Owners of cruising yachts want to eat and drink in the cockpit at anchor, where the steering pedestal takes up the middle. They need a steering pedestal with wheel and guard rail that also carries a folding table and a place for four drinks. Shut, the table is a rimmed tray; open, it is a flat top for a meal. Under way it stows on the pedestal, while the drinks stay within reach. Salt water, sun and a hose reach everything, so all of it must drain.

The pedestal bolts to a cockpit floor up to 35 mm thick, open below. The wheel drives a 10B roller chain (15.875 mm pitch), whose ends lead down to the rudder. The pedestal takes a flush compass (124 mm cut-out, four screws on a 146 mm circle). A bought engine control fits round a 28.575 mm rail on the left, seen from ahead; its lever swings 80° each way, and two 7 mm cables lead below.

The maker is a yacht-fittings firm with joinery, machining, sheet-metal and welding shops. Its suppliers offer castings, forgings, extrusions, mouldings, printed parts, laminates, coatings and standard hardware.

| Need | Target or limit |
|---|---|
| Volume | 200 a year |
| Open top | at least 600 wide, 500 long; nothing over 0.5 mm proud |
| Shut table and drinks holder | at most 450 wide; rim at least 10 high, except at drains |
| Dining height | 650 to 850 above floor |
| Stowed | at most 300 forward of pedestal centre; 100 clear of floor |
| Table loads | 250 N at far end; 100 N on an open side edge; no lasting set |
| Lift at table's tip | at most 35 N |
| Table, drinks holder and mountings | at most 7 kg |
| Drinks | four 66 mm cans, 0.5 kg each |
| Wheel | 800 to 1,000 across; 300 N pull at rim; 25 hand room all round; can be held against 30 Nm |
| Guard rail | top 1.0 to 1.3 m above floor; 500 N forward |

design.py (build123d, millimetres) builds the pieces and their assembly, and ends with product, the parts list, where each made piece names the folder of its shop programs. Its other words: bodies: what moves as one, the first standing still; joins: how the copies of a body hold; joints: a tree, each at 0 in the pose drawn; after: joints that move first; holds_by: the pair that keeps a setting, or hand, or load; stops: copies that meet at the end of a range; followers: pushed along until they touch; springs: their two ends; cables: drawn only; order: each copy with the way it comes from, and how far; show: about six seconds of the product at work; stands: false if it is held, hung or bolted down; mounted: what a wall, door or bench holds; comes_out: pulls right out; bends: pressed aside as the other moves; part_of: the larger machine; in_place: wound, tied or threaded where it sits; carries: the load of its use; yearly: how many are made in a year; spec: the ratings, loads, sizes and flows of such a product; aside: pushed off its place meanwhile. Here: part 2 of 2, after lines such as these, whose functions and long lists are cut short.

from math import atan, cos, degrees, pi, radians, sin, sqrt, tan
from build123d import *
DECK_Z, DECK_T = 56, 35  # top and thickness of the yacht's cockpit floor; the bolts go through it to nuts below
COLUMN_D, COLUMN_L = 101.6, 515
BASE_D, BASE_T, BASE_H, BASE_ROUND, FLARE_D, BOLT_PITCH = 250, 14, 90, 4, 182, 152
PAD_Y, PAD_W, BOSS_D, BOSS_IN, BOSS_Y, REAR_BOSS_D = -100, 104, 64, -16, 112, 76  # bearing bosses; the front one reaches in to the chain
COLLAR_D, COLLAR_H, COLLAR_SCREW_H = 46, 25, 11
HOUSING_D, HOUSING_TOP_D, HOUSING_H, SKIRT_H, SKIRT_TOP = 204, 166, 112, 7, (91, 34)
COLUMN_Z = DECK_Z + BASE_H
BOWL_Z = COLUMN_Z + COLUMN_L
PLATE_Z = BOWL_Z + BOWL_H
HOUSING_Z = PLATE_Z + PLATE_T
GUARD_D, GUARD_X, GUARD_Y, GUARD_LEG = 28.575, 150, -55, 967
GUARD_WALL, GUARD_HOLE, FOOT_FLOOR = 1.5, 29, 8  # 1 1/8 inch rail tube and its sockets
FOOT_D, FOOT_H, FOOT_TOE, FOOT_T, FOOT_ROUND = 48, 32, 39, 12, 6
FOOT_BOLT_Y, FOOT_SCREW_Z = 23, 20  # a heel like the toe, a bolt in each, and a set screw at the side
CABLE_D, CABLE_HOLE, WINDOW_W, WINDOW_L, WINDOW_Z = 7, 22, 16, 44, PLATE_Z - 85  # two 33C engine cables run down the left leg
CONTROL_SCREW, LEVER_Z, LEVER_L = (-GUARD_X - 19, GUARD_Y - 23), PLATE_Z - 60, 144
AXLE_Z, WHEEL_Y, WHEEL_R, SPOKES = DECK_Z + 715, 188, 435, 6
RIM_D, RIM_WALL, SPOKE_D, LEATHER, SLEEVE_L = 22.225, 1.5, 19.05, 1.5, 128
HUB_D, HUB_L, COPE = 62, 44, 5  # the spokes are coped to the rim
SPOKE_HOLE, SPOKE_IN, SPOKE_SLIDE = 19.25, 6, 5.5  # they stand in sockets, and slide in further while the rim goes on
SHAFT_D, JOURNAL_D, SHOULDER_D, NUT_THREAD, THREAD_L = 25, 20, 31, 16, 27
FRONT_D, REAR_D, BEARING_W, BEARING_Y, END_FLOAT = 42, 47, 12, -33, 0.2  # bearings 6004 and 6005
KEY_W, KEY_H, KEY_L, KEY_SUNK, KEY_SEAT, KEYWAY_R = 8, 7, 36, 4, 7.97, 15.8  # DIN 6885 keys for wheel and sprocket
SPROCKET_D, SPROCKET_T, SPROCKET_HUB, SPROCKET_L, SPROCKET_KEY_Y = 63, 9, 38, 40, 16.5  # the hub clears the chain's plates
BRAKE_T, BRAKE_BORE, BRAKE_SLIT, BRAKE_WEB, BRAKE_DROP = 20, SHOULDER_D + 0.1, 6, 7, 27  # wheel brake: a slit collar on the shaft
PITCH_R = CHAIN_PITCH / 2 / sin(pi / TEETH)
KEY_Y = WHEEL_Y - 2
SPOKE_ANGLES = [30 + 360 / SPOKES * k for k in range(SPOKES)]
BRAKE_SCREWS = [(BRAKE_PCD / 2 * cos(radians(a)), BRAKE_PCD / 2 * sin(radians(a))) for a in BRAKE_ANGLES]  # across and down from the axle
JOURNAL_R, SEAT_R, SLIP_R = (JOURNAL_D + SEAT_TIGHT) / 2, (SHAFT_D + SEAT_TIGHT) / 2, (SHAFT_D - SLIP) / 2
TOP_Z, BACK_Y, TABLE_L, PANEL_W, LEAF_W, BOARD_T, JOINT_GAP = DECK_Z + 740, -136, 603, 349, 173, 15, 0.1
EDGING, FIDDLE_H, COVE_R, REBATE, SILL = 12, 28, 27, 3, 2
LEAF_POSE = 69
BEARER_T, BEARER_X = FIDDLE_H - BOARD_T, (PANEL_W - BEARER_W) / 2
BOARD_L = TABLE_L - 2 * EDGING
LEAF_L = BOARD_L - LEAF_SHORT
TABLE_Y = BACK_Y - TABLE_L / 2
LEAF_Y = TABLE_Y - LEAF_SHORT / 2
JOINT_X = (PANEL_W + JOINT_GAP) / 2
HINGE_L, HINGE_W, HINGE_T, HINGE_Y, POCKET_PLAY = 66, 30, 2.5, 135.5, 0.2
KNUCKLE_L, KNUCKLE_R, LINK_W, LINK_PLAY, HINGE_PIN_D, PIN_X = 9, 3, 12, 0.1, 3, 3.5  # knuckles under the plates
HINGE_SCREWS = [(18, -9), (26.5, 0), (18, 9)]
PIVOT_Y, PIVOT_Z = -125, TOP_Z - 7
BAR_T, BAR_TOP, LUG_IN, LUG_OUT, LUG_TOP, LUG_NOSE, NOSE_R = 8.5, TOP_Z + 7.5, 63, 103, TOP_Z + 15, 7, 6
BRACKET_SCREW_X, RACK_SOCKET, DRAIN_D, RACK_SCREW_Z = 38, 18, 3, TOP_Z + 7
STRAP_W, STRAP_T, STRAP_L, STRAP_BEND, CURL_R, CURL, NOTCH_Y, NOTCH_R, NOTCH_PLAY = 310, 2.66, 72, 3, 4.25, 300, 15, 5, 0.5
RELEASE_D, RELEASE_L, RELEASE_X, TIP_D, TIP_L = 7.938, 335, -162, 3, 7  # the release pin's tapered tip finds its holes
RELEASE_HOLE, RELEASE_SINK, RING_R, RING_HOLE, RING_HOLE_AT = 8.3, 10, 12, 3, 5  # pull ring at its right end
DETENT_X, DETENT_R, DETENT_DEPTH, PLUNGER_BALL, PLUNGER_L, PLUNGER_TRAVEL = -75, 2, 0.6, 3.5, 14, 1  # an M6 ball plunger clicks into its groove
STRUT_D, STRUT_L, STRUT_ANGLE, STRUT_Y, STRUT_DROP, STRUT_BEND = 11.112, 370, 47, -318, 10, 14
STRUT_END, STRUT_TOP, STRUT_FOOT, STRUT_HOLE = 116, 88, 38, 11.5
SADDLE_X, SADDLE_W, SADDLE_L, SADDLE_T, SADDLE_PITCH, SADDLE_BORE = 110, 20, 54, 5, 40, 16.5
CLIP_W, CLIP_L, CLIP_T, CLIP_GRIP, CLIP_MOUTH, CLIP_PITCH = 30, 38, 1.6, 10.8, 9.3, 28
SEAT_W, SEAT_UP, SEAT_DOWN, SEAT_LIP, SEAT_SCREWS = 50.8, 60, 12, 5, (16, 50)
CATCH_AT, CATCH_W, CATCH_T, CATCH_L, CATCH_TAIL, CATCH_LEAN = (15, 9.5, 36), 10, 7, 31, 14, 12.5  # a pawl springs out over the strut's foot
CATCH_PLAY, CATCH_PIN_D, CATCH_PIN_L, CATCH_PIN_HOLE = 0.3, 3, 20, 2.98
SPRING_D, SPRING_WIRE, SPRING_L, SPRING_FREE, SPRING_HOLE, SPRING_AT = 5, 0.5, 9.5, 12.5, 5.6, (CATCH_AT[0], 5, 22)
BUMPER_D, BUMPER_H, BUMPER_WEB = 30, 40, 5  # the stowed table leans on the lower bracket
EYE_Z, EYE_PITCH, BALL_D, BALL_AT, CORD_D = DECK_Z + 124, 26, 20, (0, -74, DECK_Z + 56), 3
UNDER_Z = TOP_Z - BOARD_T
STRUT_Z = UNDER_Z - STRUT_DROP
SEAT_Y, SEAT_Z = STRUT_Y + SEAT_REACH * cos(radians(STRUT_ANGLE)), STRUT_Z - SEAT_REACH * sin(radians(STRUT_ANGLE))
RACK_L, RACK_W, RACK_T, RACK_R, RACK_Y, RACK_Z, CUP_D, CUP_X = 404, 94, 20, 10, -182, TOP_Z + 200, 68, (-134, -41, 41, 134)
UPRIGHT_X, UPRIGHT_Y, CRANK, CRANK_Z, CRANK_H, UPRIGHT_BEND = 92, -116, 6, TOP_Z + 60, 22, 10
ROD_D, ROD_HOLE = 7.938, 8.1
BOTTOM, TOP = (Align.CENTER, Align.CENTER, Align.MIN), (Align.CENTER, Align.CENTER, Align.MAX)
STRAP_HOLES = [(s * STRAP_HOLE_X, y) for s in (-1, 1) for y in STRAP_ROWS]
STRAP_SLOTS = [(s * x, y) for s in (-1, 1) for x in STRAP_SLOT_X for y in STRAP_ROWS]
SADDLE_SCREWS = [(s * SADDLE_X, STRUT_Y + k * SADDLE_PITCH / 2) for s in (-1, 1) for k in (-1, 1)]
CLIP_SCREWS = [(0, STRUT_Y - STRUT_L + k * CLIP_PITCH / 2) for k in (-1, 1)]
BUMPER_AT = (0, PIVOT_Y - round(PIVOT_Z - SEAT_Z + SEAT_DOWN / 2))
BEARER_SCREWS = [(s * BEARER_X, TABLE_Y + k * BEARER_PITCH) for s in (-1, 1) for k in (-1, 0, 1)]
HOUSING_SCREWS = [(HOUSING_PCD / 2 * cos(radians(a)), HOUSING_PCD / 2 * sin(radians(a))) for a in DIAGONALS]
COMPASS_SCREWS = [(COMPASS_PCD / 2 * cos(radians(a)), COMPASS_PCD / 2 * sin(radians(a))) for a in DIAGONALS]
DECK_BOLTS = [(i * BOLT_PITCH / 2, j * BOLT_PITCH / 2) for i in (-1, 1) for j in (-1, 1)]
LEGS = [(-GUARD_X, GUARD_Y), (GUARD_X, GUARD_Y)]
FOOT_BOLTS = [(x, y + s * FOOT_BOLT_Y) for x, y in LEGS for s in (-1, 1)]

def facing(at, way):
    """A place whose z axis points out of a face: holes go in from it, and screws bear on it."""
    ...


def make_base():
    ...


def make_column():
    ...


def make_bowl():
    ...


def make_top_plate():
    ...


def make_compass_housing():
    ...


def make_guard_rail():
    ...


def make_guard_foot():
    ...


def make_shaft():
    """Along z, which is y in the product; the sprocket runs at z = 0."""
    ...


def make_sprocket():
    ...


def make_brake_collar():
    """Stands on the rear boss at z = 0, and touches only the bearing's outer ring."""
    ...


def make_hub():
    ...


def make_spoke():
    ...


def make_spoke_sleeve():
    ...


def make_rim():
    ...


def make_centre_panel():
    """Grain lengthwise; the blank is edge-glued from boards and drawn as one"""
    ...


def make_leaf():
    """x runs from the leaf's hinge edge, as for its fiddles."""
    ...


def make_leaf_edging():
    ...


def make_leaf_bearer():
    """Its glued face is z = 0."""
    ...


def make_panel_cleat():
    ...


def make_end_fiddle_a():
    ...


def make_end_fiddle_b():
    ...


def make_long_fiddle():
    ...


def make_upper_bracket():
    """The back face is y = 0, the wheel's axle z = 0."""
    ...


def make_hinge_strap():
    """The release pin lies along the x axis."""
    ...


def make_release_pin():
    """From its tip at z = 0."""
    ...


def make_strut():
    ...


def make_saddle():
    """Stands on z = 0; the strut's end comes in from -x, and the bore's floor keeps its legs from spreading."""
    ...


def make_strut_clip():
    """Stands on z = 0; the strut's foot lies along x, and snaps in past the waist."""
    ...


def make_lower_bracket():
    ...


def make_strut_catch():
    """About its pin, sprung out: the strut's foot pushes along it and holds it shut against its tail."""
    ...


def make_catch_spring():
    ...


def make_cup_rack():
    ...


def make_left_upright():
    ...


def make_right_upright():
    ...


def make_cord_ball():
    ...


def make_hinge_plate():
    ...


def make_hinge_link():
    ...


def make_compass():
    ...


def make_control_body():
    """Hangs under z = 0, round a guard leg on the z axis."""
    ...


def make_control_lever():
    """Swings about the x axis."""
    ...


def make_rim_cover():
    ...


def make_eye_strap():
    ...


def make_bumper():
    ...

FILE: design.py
def make_brake_knob():
    """Bears on z = 0."""
    with BuildPart() as part:
        with BuildSketch(Plane.XY.offset(13)) as star:
            Circle(20)
            with PolarLocations(23, 7):
                Circle(6, mode=Mode.SUBTRACT)
            fillet(star.vertices(), 2)
        extrude(amount=13)
        Cylinder(8, 13, align=BOTTOM)
        Cylinder(8 / 2, 70, align=TOP)
    return part.part

def make_rack_screw():
    with BuildPart() as part:
        with BuildSketch(Plane.XZ):
            RectangleRounded(14, 8, 3, align=(Align.CENTER, Align.MIN))
        extrude(amount=1.5, both=True)
        Cylinder(4, 2, align=BOTTOM)
        Cylinder(5 / 2, 8, align=TOP)
    return part.part


def make_plunger():
    """Its ball stands out of z = 0."""
    with BuildPart() as part:
        Cylinder(6 / 2, PLUNGER_L, align=TOP)
        Hole(PLUNGER_BALL / 2 + 0.02, PLUNGER_BALL + 0.1)
    return part.part


def make_key():
    with BuildPart() as part:
        with BuildSketch(Plane.YZ):
            SlotOverall(KEY_L, KEY_W, rotation=90)
        extrude(amount=KEY_H)
    return part.part


def turned(*points):
    """A standard part from its outline (radius, z), closed along its axis if it starts and ends there."""
    with BuildPart() as part:
        with BuildSketch(Plane.XZ):
            with BuildLine():
                Polyline(*points, close=True)
            make_face()
        revolve(axis=Axis.Z)
    return part.part


def ring(bore, d, length):
    return turned((bore / 2, 0), (d / 2, 0), (d / 2, length), (bore / 2, length))


def outer_race(bore, d, length):
    """A bearing's outer ring, grooved for the balls."""
    land, groove_r = bore / 2, bore / 2 + 4
    return turned((land, 0), (d / 2, 0), (d / 2, length), (land, length), (land, length - 2.9), (groove_r, length - 2.9), (groove_r, 2.9), (land, 2.9))


def inner_race(bore, d, length):
    """A bearing's inner ring with its balls, drawn as a rib: they lock the two rings endways."""
    land, rib_r = d / 2, d / 2 + 4
    return turned((bore / 2, 0), (land, 0), (land, 3), (rib_r, 3), (rib_r, length - 3), (land, length - 3), (land, length), (bore / 2, length))


def pin(d, length):
    return turned((0, 0), (d / 2, 0), (d / 2, length), (0, length))


def grub_screw(d, length):
    return turned((0, 0), (d / 2, 0), (d / 2, -length), (0, -length))


def sunk_screw(d, length, head):
    return turned((0, 0), (head / 2, 0), (d / 2, (d - head) / 2), (d / 2, -length), (0, -length))


def head_screw(d, length, head, high):
    return turned((0, high), (head / 4, high), (head / 2, high / 3), (head / 2, 0), (d / 2, 0), (d / 2, -length), (0, -length))


def cap_screw(d, length, head):
    return turned((0, d), (head / 2, d), (head / 2, 0), (d / 2, 0), (d / 2, -length), (0, -length))


def lock_nut(d, flats, hexagon, high):
    with BuildPart() as part:
        with BuildSketch():
            RegularPolygon(flats / 2, 6, major_radius=False)
        extrude(amount=hexagon)
        Cylinder(flats / 2 - 0.5, high, align=BOTTOM)
        Hole(d / 2)
    return part.part


def make_dome_nut():
    with BuildPart() as part:
        with BuildSketch():
            RegularPolygon(12, 6, major_radius=False)
        extrude(amount=12.8)
        Cylinder(11.4, 20.6, align=BOTTOM)
        with Locations((0, 0, 20.6)):
            Sphere(11.4)
        Cylinder(NUT_THREAD / 2, 19.2, align=BOTTOM, mode=Mode.SUBTRACT)
    return part.part


def swing(x, angle):
    """A turn about the hinge pin at x from the joint line."""
    return Pos(x, 0, -KNUCKLE_R) * Rot(0, -angle, 0) * Pos(-x, 0, KNUCKLE_R)


# The joint lines, links and leaves: left, then right
SIDES = [Pos(-JOINT_X, LEAF_Y, TOP_Z) * Rot(0, 0, 180), Pos(JOINT_X, LEAF_Y, TOP_Z)]
LINKS = [SIDES[0], SIDES[1] * swing(-PIN_X, 90)]
LEAVES = [SIDES[0], LINKS[1] * swing(PIN_X, LEAF_POSE)]

if __name__ == "__main__":
    front, up, down = (0, -1, 0), (0, 0, 1), (0, 0, -1)
    axle = Pos(0, 0, AXLE_Z) * Rot(-90, 0, 0)
    wheel = axle * Pos(0, 0, WHEEL_Y)
    rays = [wheel * Rot(0, 0, a) * Rot(0, 90, 0) for a in SPOKE_ANGLES]
    front_seat, rear_seat = axle * Pos(0, 0, BEARING_Y), axle * Pos(0, 0, BOSS_Y - BEARING_W)
    table = Pos(0, TABLE_Y, TOP_Z)
    wood = [leaf * Pos(JOINT_GAP / 2, 0, 0) for leaf in LEAVES]
    stations = [Pos(0, -HINGE_Y, 0), Pos(0, HINGE_Y, 0)]
    plates = [side * at * Rot(0, 0, 180) for side in SIDES for at in stations] + [leaf * at for leaf in LEAVES for at in stations]
    brake, seat = axle * Pos(0, 0, BOSS_Y), Pos(0, SEAT_Y, SEAT_Z)
    knob = brake * facing((REAR_BOSS_D / 2, BRAKE_DROP, BRAKE_T / 2), (1, 0, 0))
    eye = Pos(0, -COLUMN_D / 2, EYE_Z) * Rot(90, 0, 90)
    leaf_board, long_fiddle, fiddle_a, fiddle_b = make_leaf(), make_long_fiddle(), make_end_fiddle_a(), make_end_fiddle_b()
    cleat, hinge_plate, hinge_link, saddle = make_panel_cleat(), make_hinge_plate(), make_hinge_link(), make_saddle()
    edging, bearer, key, rack_screw = make_leaf_edging(), make_leaf_bearer(), make_key(), make_rack_screw()
    foot, spoke, sleeve, hinge_screw = make_guard_foot(), make_spoke(), make_spoke_sleeve(), sunk_screw(3.5, 12, 7)
    assembly = Compound(children=[
        Pos(0, 0, DECK_Z) * make_base(),  # Base-1
        *[Pos(x, y, DECK_Z + BASE_T) * sunk_screw(10, 70, 22.4) for x, y in DECK_BOLTS],  # Deck bolt
        *[facing((x, y, DECK_Z - DECK_T), down) * ring(10.5, 30, 2.5) for x, y in DECK_BOLTS],  # Deck washer
        *[facing((x, y, DECK_Z - DECK_T - 2.5), down) * lock_nut(10, 16, 8.4, 11.4) for x, y in DECK_BOLTS],  # Deck nut
        Pos(0, 0, COLUMN_Z) * make_column(),  # Column-1
        Pos(0, 0, BOWL_Z) * make_bowl(),  # Bowl-1
        Pos(0, 0, PLATE_Z) * make_top_plate(),  # Top plate-1
        Pos(0, 0, HOUSING_Z) * make_compass_housing(),  # Compass housing-1

        *[Pos(x, y, HOUSING_Z + SKIRT_H) * head_screw(5, 25, 9.5, 2.75) for x, y in HOUSING_SCREWS],  # Housing screw
        Pos(0, 0, HOUSING_Z + HOUSING_H) * make_compass(),  # Compass-1
        *[Pos(x, y, HOUSING_Z + HOUSING_H + 4) * head_screw(4, 10, 7.6, 2.2) for x, y in COMPASS_SCREWS],  # Compass screw
        Pos(0, GUARD_Y, DECK_Z + FOOT_FLOOR) * make_guard_rail(),  # Guard rail-1
        *[Pos(x, y, DECK_Z) * foot for x, y in LEGS],  # Guard foot
        *[Pos(x, y, DECK_Z + FOOT_T) * ring(6.4, 12, 1.6) for x, y in FOOT_BOLTS],  # Foot bolt washer
        *[Pos(x, y, DECK_Z + FOOT_T + 1.6) * cap_screw(6, 60, 10) for x, y in FOOT_BOLTS],  # Foot bolt
        *[facing((x, y, DECK_Z - DECK_T), down) * ring(6.4, 18, 1.6) for x, y in FOOT_BOLTS],  # Foot washer
        *[facing((x, y, DECK_Z - DECK_T - 1.6), down) * lock_nut(6, 10, 5.2, 7) for x, y in FOOT_BOLTS],  # Foot nut
        *[facing((x + GUARD_D / 2 + 10, y, DECK_Z + FOOT_SCREW_Z), (1, 0, 0)) * grub_screw(6, 10) for x, y in LEGS],  # Foot screw
        *[facing((x, y - GUARD_D / 2 - 10, HOUSING_Z + COLLAR_SCREW_H), front) * head_screw(5, 10, 9.5, 2.75) for x, y in LEGS],  # Collar screw
        Pos(*LEGS[0], PLATE_Z) * make_control_body(),  # Control body-1
        Pos(-GUARD_X - 48.5, GUARD_Y, LEVER_Z) * make_control_lever(),  # Control lever-1
        Pos(*CONTROL_SCREW, HOUSING_Z) * sunk_screw(4, 16, 9),  # Control screw-1
        front_seat * outer_race(27.2, FRONT_D, BEARING_W),  # Front bearing outer-1
        front_seat * inner_race(JOURNAL_D, 27, BEARING_W),  # Front bearing inner-1
        rear_seat * outer_race(32.2, REAR_D, BEARING_W),  # Rear bearing outer-1
        rear_seat * inner_race(SHAFT_D, 32, BEARING_W),  # Rear bearing inner-1
        axle * make_shaft(),  # Shaft-1
        axle * make_sprocket(),  # Sprocket-1

        facing((0, SPROCKET_KEY_Y, AXLE_Z + SLIP_R + 6), up) * grub_screw(6, 6),  # Sprocket screw-1
        facing((0, BEARING_Y, AXLE_Z), front) * ring(8.4, 24, 2),  # Shaft washer-1
        facing((0, BEARING_Y - 2, AXLE_Z), front) * cap_screw(8, 16, 13),  # Shaft screw-1
        *[axle * Pos(SHAFT_D / 2 - KEY_SUNK, 0, y) * key for y in (KEY_Y, SPROCKET_KEY_Y)],  # Key
        brake * make_brake_collar(),  # Brake collar-1
        *[brake * Pos(x, y, BRAKE_T) * ring(6.4, 12, 1.6) for x, y in BRAKE_SCREWS],  # Brake screw washer
        *[brake * Pos(x, y, BRAKE_T + 1.6) * cap_screw(6, 35, 10) for x, y in BRAKE_SCREWS],  # Brake screw
        knob * ring(8.4, 16, 1.6),  # Brake washer-1
        knob * Pos(0, 0, 1.6) * make_brake_knob(),  # Brake knob-1
        wheel * make_hub(),  # Hub-1
        *[ray * Pos(0, 0, HUB_D / 2 - SPOKE_IN) * spoke for ray in rays],  # Spoke
        wheel * make_rim(),  # Rim-1
        wheel * make_rim_cover(),  # Rim cover-1
        *[ray * Pos(0, 0, WHEEL_R - RIM_D / 2 - LEATHER - 0.2 - SLEEVE_L) * sleeve for ray in rays],  # Spoke sleeve
        wheel * Pos(0, 0, HUB_L / 2) * ring(17, 40, 6),  # Wheel washer-1
        wheel * Pos(0, 0, HUB_L / 2 + 6) * make_dome_nut(),  # Wheel nut-1
        Pos(0, PAD_Y, AXLE_Z) * make_upper_bracket(),  # Upper bracket-1
        *[facing((s * BRACKET_SCREW_X, PAD_Y - BAR_T + 0.05, AXLE_Z), front) * sunk_screw(8, 25, 17.9) for s in (-1, 1)],  # Upper screw
        facing((DETENT_X, PIVOT_Y + RELEASE_HOLE / 2 + 0.1, PIVOT_Z), front) * make_plunger(),  # Plunger-1
        Pos(DETENT_X, PIVOT_Y + RELEASE_D / 2 - DETENT_DEPTH + PLUNGER_BALL / 2, PIVOT_Z) * Sphere(PLUNGER_BALL / 2),  # Plunger ball-1
        seat * make_lower_bracket(),  # Lower bracket-1
        seat * Pos(CATCH_AT) * make_strut_catch(),  # Strut catch-1
        seat * facing((SEAT_W / 2, *CATCH_AT[1:]), (-1, 0, 0)) * pin(CATCH_PIN_D, CATCH_PIN_L),  # Catch pin-1
        seat * facing(SPRING_AT, (0, 1, 0)) * make_catch_spring(),  # Catch spring-1
        *[facing((0, SEAT_Y + STRUT_HOLE / 2 + 0.05, SEAT_Z + z), front) * sunk_screw(6, 16, 13.4) for z in SEAT_SCREWS],  # Lower screw
        eye * make_eye_strap(),  # Eye strap-1
        *[facing((0, -COLUMN_D / 2 - 1, EYE_Z + k * EYE_PITCH / 2), front) * head_screw(4, 6, 7.6, 2.2) for k in (-1, 1)],  # Eye screw
        Pos(BALL_AT) * make_cord_ball(),  # Cord ball-1
        table * make_centre_panel(),  # Centre panel-1
        *[table * Rot(0, 0, a) * Pos(0, -BOARD_L / 2, 0) * cleat for a in (0, 180)],  # Panel cleat
        *[Pos(s * BEARER_X, TABLE_Y, UNDER_Z) * bearer for s in (-1, 1)],  # Leaf bearer
        *[facing((x, y, UNDER_Z - BEARER_T), down) * sunk_screw(3.5, 25, 7) for x, y in BEARER_SCREWS],  # Bearer screw
        *[at * leaf_board for at in wood],  # Leaf
        *[at * edging for at in wood],  # Leaf edging
        *[at * long_fiddle for at in wood],  # Long fiddle
        *[at * Pos(0, -LEAF_L / 2, 0) * fiddle_a for at in wood],  # End fiddle A
        *[at * Pos(0, LEAF_L / 2, 0) * fiddle_b for at in wood],  # End fiddle B
        *[at * hinge_plate for at in plates],  # Hinge plate
        *[link * at * Pos(0, 0, -KNUCKLE_R) * Rot(90, 0, 0) * hinge_link for link in LINKS for at in stations],  # Hinge link
        *[at * Pos(x, y, 0) * hinge_screw for at in plates for x, y in HINGE_SCREWS],  # Hinge screw
        Pos(0, PIVOT_Y, PIVOT_Z) * make_hinge_strap(),  # Hinge strap-1
        *[facing((x, y, UNDER_Z - STRAP_T), down) * head_screw(3.5, 13, 7, 2.6) for x, y in STRAP_HOLES + STRAP_SLOTS],  # Strap screw
        Pos(RELEASE_X, PIVOT_Y, PIVOT_Z) * Rot(0, 90, 0) * make_release_pin(),  # Release pin-1
        Pos(RELEASE_X + RELEASE_L - RING_HOLE_AT + RING_R - 0.6, PIVOT_Y, PIVOT_Z) * Rot(90, 0, 0) * Torus(RING_R, 0.8),  # Pin ring-1
        Pos(0, STRUT_Y, STRUT_Z) * Rot(-STRUT_ANGLE, 0, 0) * make_strut(),  # Strut-1
        *[Pos(s * SADDLE_X, STRUT_Y, UNDER_Z) * Rot(180, 0, 90 - s * 90) * saddle for s in (-1, 1)],  # Saddle
        *[facing((x, y, UNDER_Z - SADDLE_T), down) * sunk_screw(3.5, 16, 7) for x, y in SADDLE_SCREWS],  # Saddle screw
        Pos(0, STRUT_Y - STRUT_L, UNDER_Z) * Rot(180, 0, 0) * make_strut_clip(),  # Strut clip-1
        *[facing((x, y, UNDER_Z - CLIP_T), down) * head_screw(3.5, 13, 7, 2.6) for x, y in CLIP_SCREWS],  # Clip screw
        facing((*BUMPER_AT, UNDER_Z), down) * make_bumper(),  # Bumper-1
        facing((*BUMPER_AT, UNDER_Z - BUMPER_WEB), down) * head_screw(3.5, 16, 7, 2.6),  # Bumper screw-1
        Pos(0, RACK_Y, RACK_Z) * make_cup_rack(),  # Cup rack-1
        Pos(-UPRIGHT_X, UPRIGHT_Y, LUG_TOP - RACK_SOCKET) * make_left_upright(),  # Left upright-1
        Pos(UPRIGHT_X, UPRIGHT_Y, LUG_TOP - RACK_SOCKET) * make_right_upright(),  # Right upright-1
        *[facing((s * (UPRIGHT_X + ROD_D / 2 + 8), UPRIGHT_Y, RACK_SCREW_Z), (s, 0, 0)) * rack_screw for s in (-1, 1)],  # Rack screw
    ])


def made(folder, material, finish, **more):
    return {"folder": folder, "material": material, "finish": finish, **more}


def bought(name, material, finish, grams, **more):
    return {"bought": name, "material": material, "finish": finish, "grams": grams, **more}


def stud(d, pitch, length):
    return [{"male": True, "d": d, "pitch": pitch, "from": [0, 0, 0], "to": [0, 0, -length]}]


def copies(name, *numbers):
    return [f"{name}-{n}" for n in numbers]


def several(name, count):
    return copies(name, *range(1, count + 1))


def hinge_half(*plates):
    """Hinge plates with their screws."""
    return copies("Hinge plate", *plates) + hinge_screws(*plates)


def hinge_screws(*plates):
    return copies("Hinge screw", *[3 * n - k for n in plates for k in (2, 1, 0)])


def leaf_wood(n):
    return [f"{name}-{n}" for name in ("Leaf", "Leaf edging", "Long fiddle", "End fiddle A", "End fiddle B")]


def put(names, way, travel=60):
    return {"put": names if isinstance(names, list) else [names], "from": list(way), "travel": travel}


def spoke_way(n, length=1):
    return [length * cos(radians(SPOKE_ANGLES[n - 1])), 0, -length * sin(radians(SPOKE_ANGLES[n - 1]))]


def leaf_way(n, way):
    """A direction of leaf n as it lies in the product."""
    return (LEAVES[n - 1] * Pos(way)).position - LEAVES[n - 1].position


WHITE, STEEL, CAST, BAR = "white paint", "stainless steel 316", "aluminium A356", "aluminium 6061-T6"
UP, DOWN, FRONT, BACK, LEFT, RIGHT = (0, 0, 1), (0, 0, -1), (0, -1, 0), (0, 1, 0), (-1, 0, 0), (1, 0, 0)
LIFT, LIFT_MOST, FOLDED, LEAN_SHUT = -4.8, -28, 180 - STRUT_ANGLE, 0.3  # lifted by hand to LIFT, the strut clears the lip of its trough; at LIFT_MOST the panel's cleat meets the lugs
SHUT = {"left link": 90, "left leaf": 90, "right leaf": 90 - LEAF_POSE}
CONTROL, HINGE = "single-lever engine control for a guard rail", "marine brass double-pin flush table hinge 66 x 30"
PLUNGER, SEALED = "stainless ball plunger M6x14, 6 to 13 N", "stainless ball bearing {}-2RS, sealed on both sides"
SEAT = Vector(0, SEAT_Y, SEAT_Z)
UNDER_DECK = [copy for name in ("Deck washer", "Deck nut", "Foot washer", "Foot nut") for copy in several(name, 4)]

product = {
    "name": "Folding cockpit table on a steering pedestal",
    "yearly": 200,
    "pieces": {
        "Base": made("base", CAST, WHITE), "Column": made("column", BAR, WHITE), "Bowl": made("bowl", CAST, WHITE),
        "Top plate": made("top_plate", CAST, WHITE), "Compass housing": made("compass_housing", CAST, WHITE),
        "Guard rail": made("guard_rail", STEEL, STEEL), "Guard foot": made("guard_foot", "acetal (POM)", "black plastic"),
        "Shaft": made("shaft", STEEL, STEEL), "Sprocket": made("sprocket", STEEL, STEEL), "Hub": made("hub", STEEL, STEEL),
        "Spoke": made("spoke", STEEL, STEEL), "Rim": made("rim", STEEL, STEEL), "Spoke sleeve": made("spoke_sleeve", "leather", "black"),
        "Centre panel": made("centre_panel", "teak", "teak"), "Panel cleat": made("panel_cleat", "teak", "teak"), "Leaf": made("leaf", "teak", "teak"),
        "Long fiddle": made("long_fiddle", "teak", "teak"), "End fiddle A": made("end_fiddle_a", "teak", "teak"), "End fiddle B": made("end_fiddle_b", "teak", "teak"),
        "Leaf edging": made("leaf_edging", "teak", "teak"), "Leaf bearer": made("leaf_bearer", "teak", "teak"),
        "Brake collar": made("brake_collar", "phenolic laminate", "brown plastic"),
        "Strut catch": made("strut_catch", "PA12", "black plastic"), "Catch spring": made("catch_spring", "stainless steel 304", STEEL),
        "Upper bracket": made("upper_bracket", BAR, WHITE), "Lower bracket": made("lower_bracket", BAR, WHITE),
        "Hinge strap": made("hinge_strap", STEEL, STEEL), "Release pin": made("release_pin", STEEL, STEEL), "Strut": made("strut", STEEL, STEEL),
        "Saddle": made("saddle", "acetal (POM)", "white plastic"), "Strut clip": made("strut_clip", "PA12", "white plastic", flexible=True),
        "Cup rack": made("cup_rack", "teak", "teak"), "Left upright": made("left_upright", STEEL, STEEL), "Right upright": made("right_upright", STEEL, STEEL),
        "Cord ball": bought("shock cord ball 20", "PA6", "black plastic", 4),
        "Compass": bought("flush-mount marine compass, 100 mm card", "PC", "black plastic", 900),
        "Control body": bought(CONTROL, CAST, WHITE, 1200, threads=[
            {"male": False, "d": 4, "pitch": 0.7, "from": [CONTROL_SCREW[0] + GUARD_X, CONTROL_SCREW[1] - GUARD_Y, 0], "to": [CONTROL_SCREW[0] + GUARD_X, CONTROL_SCREW[1] - GUARD_Y, -10]}]),
        "Control lever": bought(CONTROL, CAST, WHITE, 200),
        "Hinge plate": bought(HINGE, "brass CW617N", "brass", 20), "Hinge link": bought(HINGE, "brass CW617N", "brass", 6),
        "Plunger": bought(PLUNGER, STEEL, STEEL, 2, threads=stud(6, 1, PLUNGER_L)), "Plunger ball": bought(PLUNGER, "stainless steel 420", STEEL, 0.2),
        "Brake knob": bought("DIN 6336 star knob 40 with stainless stud M8x70", "PA6", "black plastic", 45, threads=stud(8, 1.25, 70)),
        "Rack screw": bought("nylon thumb screw M5x8", "PA6", "white plastic", 0.6, threads=stud(5, 0.8, 8)),
        "Rim cover": bought("lace-on leather wheel cover, 900 mm", "leather", "black", 270),
        "Bumper": bought("rubber buffer 30 x 40 with steel washer", "rubber EPDM", "black rubber", 32),
        "Eye strap": bought("eye strap, 26 mm centres", STEEL, STEEL, 3),
        "Pin ring": bought("pull ring 25 x 1.6", STEEL, STEEL, 1.2),
        "Key": bought("DIN 6885 A key 8x7x36", STEEL, STEEL, 15),
        "Wheel washer": bought("DIN 7349 heavy washer M16", STEEL, STEEL, 49), "Shaft washer": bought("DIN 9021 large washer M8", STEEL, STEEL, 6),
        "Deck washer": bought("DIN 9021 large washer M10", STEEL, STEEL, 12), "Foot washer": bought("DIN 9021 large washer M6", STEEL, STEEL, 3),
        "Front bearing outer": bought(SEALED.format(6004), "stainless steel 420", STEEL, 47), "Front bearing inner": bought(SEALED.format(6004), "stainless steel 420", STEEL, 22),
        "Rear bearing outer": bought(SEALED.format(6005), "stainless steel 420", STEEL, 53), "Rear bearing inner": bought(SEALED.format(6005), "stainless steel 420", STEEL, 27),
        "Hinge screw": {"bought": "WOOD 3.5x12", "finish": "brass"},
        **{name: {"bought": size, "finish": STEEL} for name, size in {
            "Deck bolt": "ISO10642 M10x70", "Deck nut": "ISO7040 M10", "Foot bolt": "ISO4762 M6x60", "Foot nut": "ISO7040 M6",
            "Foot bolt washer": "ISO7089 M6", "Brake screw washer": "ISO7089 M6",
            "Housing screw": "ISO7380 M5x25", "Compass screw": "ISO7380 M4x10", "Foot screw": "ISO4026 M6x10", "Collar screw": "ISO7380 M5x10",
            "Control screw": "ISO10642 M4x16", "Sprocket screw": "ISO4026 M6x6", "Shaft screw": "ISO4762 M8x16", "Brake screw": "ISO4762 M6x35", "Brake washer": "ISO7089 M8",
            "Wheel nut": "DIN1587 M16", "Upper screw": "ISO10642 M8x25", "Lower screw": "ISO10642 M6x16", "Eye screw": "ISO7380 M4x6",
            "Catch pin": "ISO2338 3x20", "Strap screw": "TAPPING 3.5x13", "Clip screw": "TAPPING 3.5x13", "Saddle screw": "WOOD 3.5x16",
            "Bearer screw": "WOOD 3.5x25", "Bumper screw": "TAPPING 3.5x16"}.items()},
    },
    "part_of": "sailing yacht",
    "stands": False,
    "mounted": ["Base-1", *several("Guard foot", 2), *several("Deck bolt", 4), *several("Foot bolt", 4), *UNDER_DECK],

    "bodies": {
        "pedestal": ["Base-1"],
        "wheel": ["Shaft-1", "Sprocket-1", "Sprocket screw-1", "Shaft washer-1", "Shaft screw-1", "Key-1", "Key-2", "Hub-1", "Rim-1", "Rim cover-1", "Wheel washer-1", "Wheel nut-1",
                  "Front bearing inner-1", "Rear bearing inner-1", *several("Spoke", SPOKES), *several("Spoke sleeve", SPOKES)],
        "lever": ["Control lever-1"],
        "table": ["Centre panel-1", "Hinge strap-1", "Strut clip-1", *several("Panel cleat", 2), *several("Saddle", 2), *hinge_half(1, 2, 3, 4),
                  *several("Strap screw", 12), *several("Saddle screw", 4), *several("Clip screw", 2), "Bumper-1", "Bumper screw-1",
                  *several("Leaf bearer", 2), *several("Bearer screw", 6)],
        "strut": ["Strut-1"], "catch": ["Strut catch-1"], "pin": ["Release pin-1", "Pin ring-1"], "detent": ["Plunger ball-1"],
        "left links": copies("Hinge link", 1, 2), "left leaf": leaf_wood(1) + hinge_half(5, 6),
        "right links": copies("Hinge link", 3, 4), "right leaf": leaf_wood(2) + hinge_half(7, 8),
    },
    "joins": [  # welds are TIG; wood is glued with epoxy, leather with contact cement
        # Nut and screws on the shaft get threadlocker, and stainless goes into aluminium with insulating paste; no join says so
        ["Base-1", "Column-1", "weld"], ["Bowl-1", "Column-1", "weld"],
        *[[tight, "Shaft-1", "press"] for tight in ("Front bearing inner-1", "Rear bearing inner-1", "Key-1", "Key-2")],
        ["Catch pin-1", "Lower bracket-1", "press"],
        ["Rim cover-1", "Rim-1", "glue"],
        *[[spoke, end, "weld"] for spoke in several("Spoke", SPOKES) for end in ("Hub-1", "Rim-1")],
        *[[f"Spoke sleeve-{n}", f"Spoke-{n}", "glue"] for n in range(1, SPOKES + 1)],
        # Cleats and end fiddles are glued over GLUED_L only; the rest slides on the tongue
        *[[f"{strip}-{n}", "Centre panel-1", "glue"] for n in (1, 2) for strip in ("Panel cleat", "Leaf bearer")],
        *[[strip, f"Leaf-{n}", "glue"] for n in (1, 2) for strip in leaf_wood(n)[1:]],
        ["Left upright-1", "Cup rack-1", "glue"], ["Right upright-1", "Cup rack-1", "glue"], ["Pin ring-1", "Release pin-1", "linked"],
    ],

    "joints": [
        # On board, the rudder's stops end the wheel's turns through the chain
        {"name": "wheel", "type": "hinge", "on": "pedestal", "moves": "wheel", "at": [0, 0, AXLE_Z], "axis": BACK, "holds_by": ["Brake collar-1", "Shaft-1"]},
        # The lever swings clear of the left leaf, open or shut
        {"name": "lever", "type": "hinge", "on": "pedestal", "moves": "lever", "at": [*LEGS[0], LEVER_Z], "axis": RIGHT, "range": [-80, 80],
         "holds_by": ["Control lever-1", "Control body-1"]},  # by the unit's own brake
        {"name": "pin", "type": "slide", "on": "pedestal", "moves": "pin", "at": [0, PIVOT_Y, PIVOT_Z], "axis": RIGHT, "range": [0, RELEASE_L],
         "comes_out": True, "holds_by": ["Plunger ball-1", "Release pin-1"]},
        {"name": "detent", "type": "slide", "on": "pedestal", "moves": "detent", "at": [DETENT_X, PIVOT_Y, PIVOT_Z], "axis": BACK, "range": [-0.1, PLUNGER_TRAVEL - 0.1]},
        {"name": "catch", "type": "hinge", "on": "pedestal", "moves": "catch", "at": SEAT + CATCH_AT, "axis": RIGHT, "range": [0, CATCH_LEAN]},
        # The strut holds the table when it is up; stowed, the shock cord holds it on the bumper
        {"name": "table", "type": "hinge", "on": "pedestal", "moves": "table", "at": [0, PIVOT_Y, PIVOT_Z], "axis": RIGHT, "range": [LIFT_MOST, 90],
         "after": {**SHUT, "catch": CATCH_LEAN, "strut": FOLDED}, "holds_by": ["Strut-1", "Lower bracket-1"]},
        {"name": "strut", "type": "hinge", "on": "table", "moves": "strut", "at": [0, STRUT_Y, STRUT_Z], "axis": LEFT, "range": [LIFT, FOLDED],
         "after": {"catch": CATCH_LEAN, "table": LIFT}, "holds_by": ["Strut-1", "Lower bracket-1"]},
        # Lifted by its edge, a leaf first stands up on its links; then these turn, and lay it on the panel
        {"name": "left link", "type": "hinge", "on": "table", "moves": "left links", "at": [PIN_X - JOINT_X, TABLE_Y, TOP_Z - KNUCKLE_R], "axis": BACK,
         "range": [0, 90], "after": {"left leaf": 90 + LEAN_SHUT}, "holds_by": "hand"},
        {"name": "left leaf", "type": "hinge", "on": "left links", "moves": "left leaf", "at": (LINKS[0] * Pos(PIN_X, 0, -KNUCKLE_R)).position, "axis": BACK,
         "range": [0, 90 + LEAN_SHUT], "holds_by": "hand"},
        {"name": "right link", "type": "hinge", "on": "table", "moves": "right links", "at": [JOINT_X - PIN_X, TABLE_Y, TOP_Z - KNUCKLE_R], "axis": FRONT,
         "range": [-90, 0], "after": {"right leaf": 90 - LEAF_POSE + LEAN_SHUT}, "holds_by": "hand"},
        {"name": "right leaf", "type": "hinge", "on": "right links", "moves": "right leaf", "at": (LINKS[1] * Pos(PIN_X, 0, -KNUCKLE_R)).position, "axis": FRONT,
         "range": [-LEAF_POSE, 90 - LEAF_POSE + LEAN_SHUT], "holds_by": "posed"},
    ],
    "stops": [{"joint": "table", "at": 90, "between": ["Bumper-1", "Lower bracket-1"]},
              {"joint": "catch", "at": 0, "between": ["Strut catch-1", "Lower bracket-1"]},
              {"joint": "left link", "at": 90, "between": ["Leaf edging-1", "Centre panel-1"]},
              {"joint": "left leaf", "at": 90 + LEAN_SHUT, "between": ["Hinge link-1", "Hinge plate-5"]},
              {"joint": "right link", "at": 0, "between": ["Leaf edging-2", "Centre panel-1"]},
              {"joint": "left leaf", "at": 0, "between": ["Long fiddle-1", "Leaf bearer-1"]},
              # Open, the right leaf butts on its bearer like the left one, but only with its links down as well
              {"joint": "right leaf", "at": 90 - LEAF_POSE + LEAN_SHUT, "between": ["Leaf edging-2", "Centre panel-1"]}],
    "followers": [{"joint": "detent", "between": ["Plunger ball-1", "Release pin-1"], "toward": -1}],
    "springs": [{"copy": "Catch spring-1", "from": ["catch", SEAT + SPRING_AT], "to": ["pedestal", SEAT + SPRING_AT + (0, SPRING_L, 0)]}],
    "bends": [["Strut clip-1", "Strut-1"]],
    "cables": [
        {"d": CORD_D, "finish": "white plastic", "through": [
            ["pedestal", [-1, BALL_AT[1], BALL_AT[2] + 4], [-0.2, 0.3, 1]], ["pedestal", [-8, -COLUMN_D / 2 - 9, EYE_Z - 14], [0, 0.4, 1]],
            ["pedestal", [0, -COLUMN_D / 2 - 4, EYE_Z - 3], RIGHT], ["pedestal", [8, -COLUMN_D / 2 - 9, EYE_Z - 14], [0, -0.4, -1]],
            ["pedestal", [1, BALL_AT[1], BALL_AT[2] + 4], [-0.2, -0.3, -1]]]},
        {"d": 10, "finish": STEEL, "through": [
            ["pedestal", [-PITCH_R, 0, DECK_Z], UP], ["pedestal", [-PITCH_R, 0, AXLE_Z], UP], ["pedestal", [0, 0, AXLE_Z + PITCH_R], RIGHT],
            ["pedestal", [PITCH_R, 0, AXLE_Z], DOWN], ["pedestal", [PITCH_R, 0, DECK_Z], DOWN]]},
        # Throttle and gear cables: from the control through the window in the leg, and out through the foot
        *[{"d": CABLE_D, "finish": "black plastic", "through": [
            ["pedestal", [-GUARD_X - GUARD_D / 2, y, WINDOW_Z + 4], [0.45, 0, -1]], ["pedestal", [-GUARD_X, y, WINDOW_Z - 70], DOWN], ["pedestal", [-GUARD_X, y, DECK_Z], DOWN]]}
          for y in (GUARD_Y - CABLE_D / 2, GUARD_Y + CABLE_D / 2)],
    ],
    "order": [
        put("Base-1", UP), put("Column-1", UP), put("Bowl-1", UP), put(several("Deck bolt", 4), UP, 100),
        put(several("Deck washer", 4), DOWN), put(several("Deck nut", 4), DOWN),
        {"group": "shaft", "steps": [put("Shaft-1", BACK), put(["Rear bearing outer-1", "Rear bearing inner-1"], FRONT, 160), put("Key-2", RIGHT)]},
        put("Sprocket-1", UP, 120), put("@shaft", BACK, 180), put(["Front bearing outer-1", "Front bearing inner-1"], FRONT, 100),
        put("Shaft washer-1", FRONT, 100), put("Shaft screw-1", FRONT, 100), put("Sprocket screw-1", UP),
        put("Brake collar-1", BACK, 130), put(several("Brake screw washer", 2), BACK), put(several("Brake screw", 2), BACK),
        put("Brake washer-1", RIGHT), put("Brake knob-1", RIGHT, 90),
        put("Top plate-1", UP), put("Compass housing-1", UP), put(several("Housing screw", 4), UP, 140), put("Compass-1", UP, 80), put(several("Compass screw", 4), UP),
        put(several("Guard foot", 2), UP), put(several("Foot bolt washer", 4), UP), put(several("Foot bolt", 4), UP, 100),
        put(several("Foot washer", 4), DOWN), put(several("Foot nut", 4), DOWN),
        put(["Control body-1", "Control lever-1"], LEFT, 120), put("Control screw-1", UP),
        put("Guard rail-1", UP, 900), put(several("Foot screw", 2), RIGHT, 20), put(several("Collar screw", 2), FRONT),
        {"group": "wheel", "steps": [
            put("Hub-1", BACK), *[put(f"Spoke-{n}", spoke_way(n)) for n in range(1, SPOKES + 1)],
            {**put("Rim-1", BACK), "aside": {f"Spoke-{n}": spoke_way(n, -SPOKE_SLIDE) for n in range(1, SPOKES + 1)}},
            {"put": ["Rim cover-1"], "in_place": "wound"}, {"put": several("Spoke sleeve", SPOKES), "in_place": "wound"}]},  # wrapped once
        put("Key-1", RIGHT), put("@wheel", BACK, 80), put("Wheel washer-1", BACK), put("Wheel nut-1", BACK),
        put("Upper bracket-1", FRONT), put(several("Upper screw", 2), FRONT), put("Lower bracket-1", FRONT), put(several("Lower screw", 2), FRONT),
        put("Eye strap-1", FRONT), put(several("Eye screw", 2), FRONT), put("Cord ball-1", FRONT),
        *[{"group": f"leaf {n}", "steps": [
            put(f"Leaf-{n}", UP), put(f"Leaf edging-{n}", leaf_way(n, RIGHT)), put(f"Long fiddle-{n}", leaf_way(n, LEFT)),
            put(f"End fiddle A-{n}", leaf_way(n, FRONT)), put(f"End fiddle B-{n}", leaf_way(n, BACK))]}
          for n in (1, 2)],
        {"group": "table", "steps": [
            put("Centre panel-1", UP), put("Panel cleat-1", FRONT), put("Panel cleat-2", BACK),
            *[put([*copies("Hinge plate", n, n + 4), f"Hinge link-{n}"], UP) for n in (1, 2, 3, 4)],
            put(hinge_screws(1, 2), UP), put(hinge_screws(3, 4), UP), put("@leaf 1", DOWN), put(hinge_screws(5, 6), UP),
            put("@leaf 2", leaf_way(2, DOWN)), put(hinge_screws(7, 8), leaf_way(2, UP), 15),
            put("Hinge strap-1", DOWN), put(several("Strap screw", 12), DOWN), put("Strut clip-1", DOWN), put(several("Clip screw", 2), DOWN),
            put("Bumper-1", DOWN), put("Bumper screw-1", DOWN),
            put("Saddle-1", DOWN), put("Strut-1", RIGHT), put("Saddle-2", RIGHT), put(several("Saddle screw", 4), DOWN),
            put(several("Leaf bearer", 2), DOWN), put(several("Bearer screw", 6), DOWN)]},
        {"put": ["@table"], "path": [[0, 0, 8], [0, -120, 0]]},
        put("Release pin-1", RIGHT, 360), {"put": ["Pin ring-1"], "in_place": "threaded"},
        {"put": ["Plunger-1", "Plunger ball-1"], "path": [[0, 24, 0], [0, 0, -120]]},
        {"group": "catch", "steps": [put("Strut catch-1", FRONT), put("Catch spring-1", BACK)]},
        {"put": ["@catch"], "path": [[0, -1.5, 0], [0, 0, 60]]}, put("Catch pin-1", RIGHT),
        {"group": "rack", "steps": [put("Cup rack-1", UP), put(["Left upright-1", "Right upright-1"], DOWN)]},
        put("@rack", UP), put("Rack screw-1", LEFT), put("Rack screw-2", RIGHT),
    ],
    "show": [
        {"move": {"right leaf": -LEAF_POSE, "right link": -90}, "seconds": 1}, {"move": SHUT | {"right link": 0}, "seconds": 1.5},
        # One hand holds the table up while the other presses the catch and folds the strut
        {"move": {"catch": CATCH_LEAN}, "seconds": 0.2}, {"move": {"table": LIFT, "strut": LIFT}, "seconds": 0.4}, {"move": {"strut": FOLDED}, "seconds": 0.8},
        {"move": {"table": 90, "catch": 0}, "seconds": 1.3},
        {"move": {"wheel": 120, "lever": 35}, "seconds": 1.2},
    ],
    "carries": [{"on": ["Centre panel-1"], "newtons": 250}, {"on": ["Leaf-1"], "newtons": 100}, {"on": ["Cup rack-1"], "newtons": 20}],
    "spec": {"loads": [{"joint": "wheel", "newton_metres": 130}, {"on": "Guard rail-1", "newtons": 500, "way": FRONT, "at": [0, GUARD_Y, DECK_Z + FOOT_FLOOR + GUARD_LEG + GUARD_X]},
                       {"on": "Centre panel-1", "newtons": 250, "way": DOWN, "at": [0, BACK_Y - TABLE_L + 2 * EDGING, TOP_Z]},
                       {"on": "Leaf edging-1", "newtons": 100, "way": DOWN, "at": [EDGING / 2 - JOINT_X - LEAF_W, LEAF_Y, TOP_Z]}]},
}
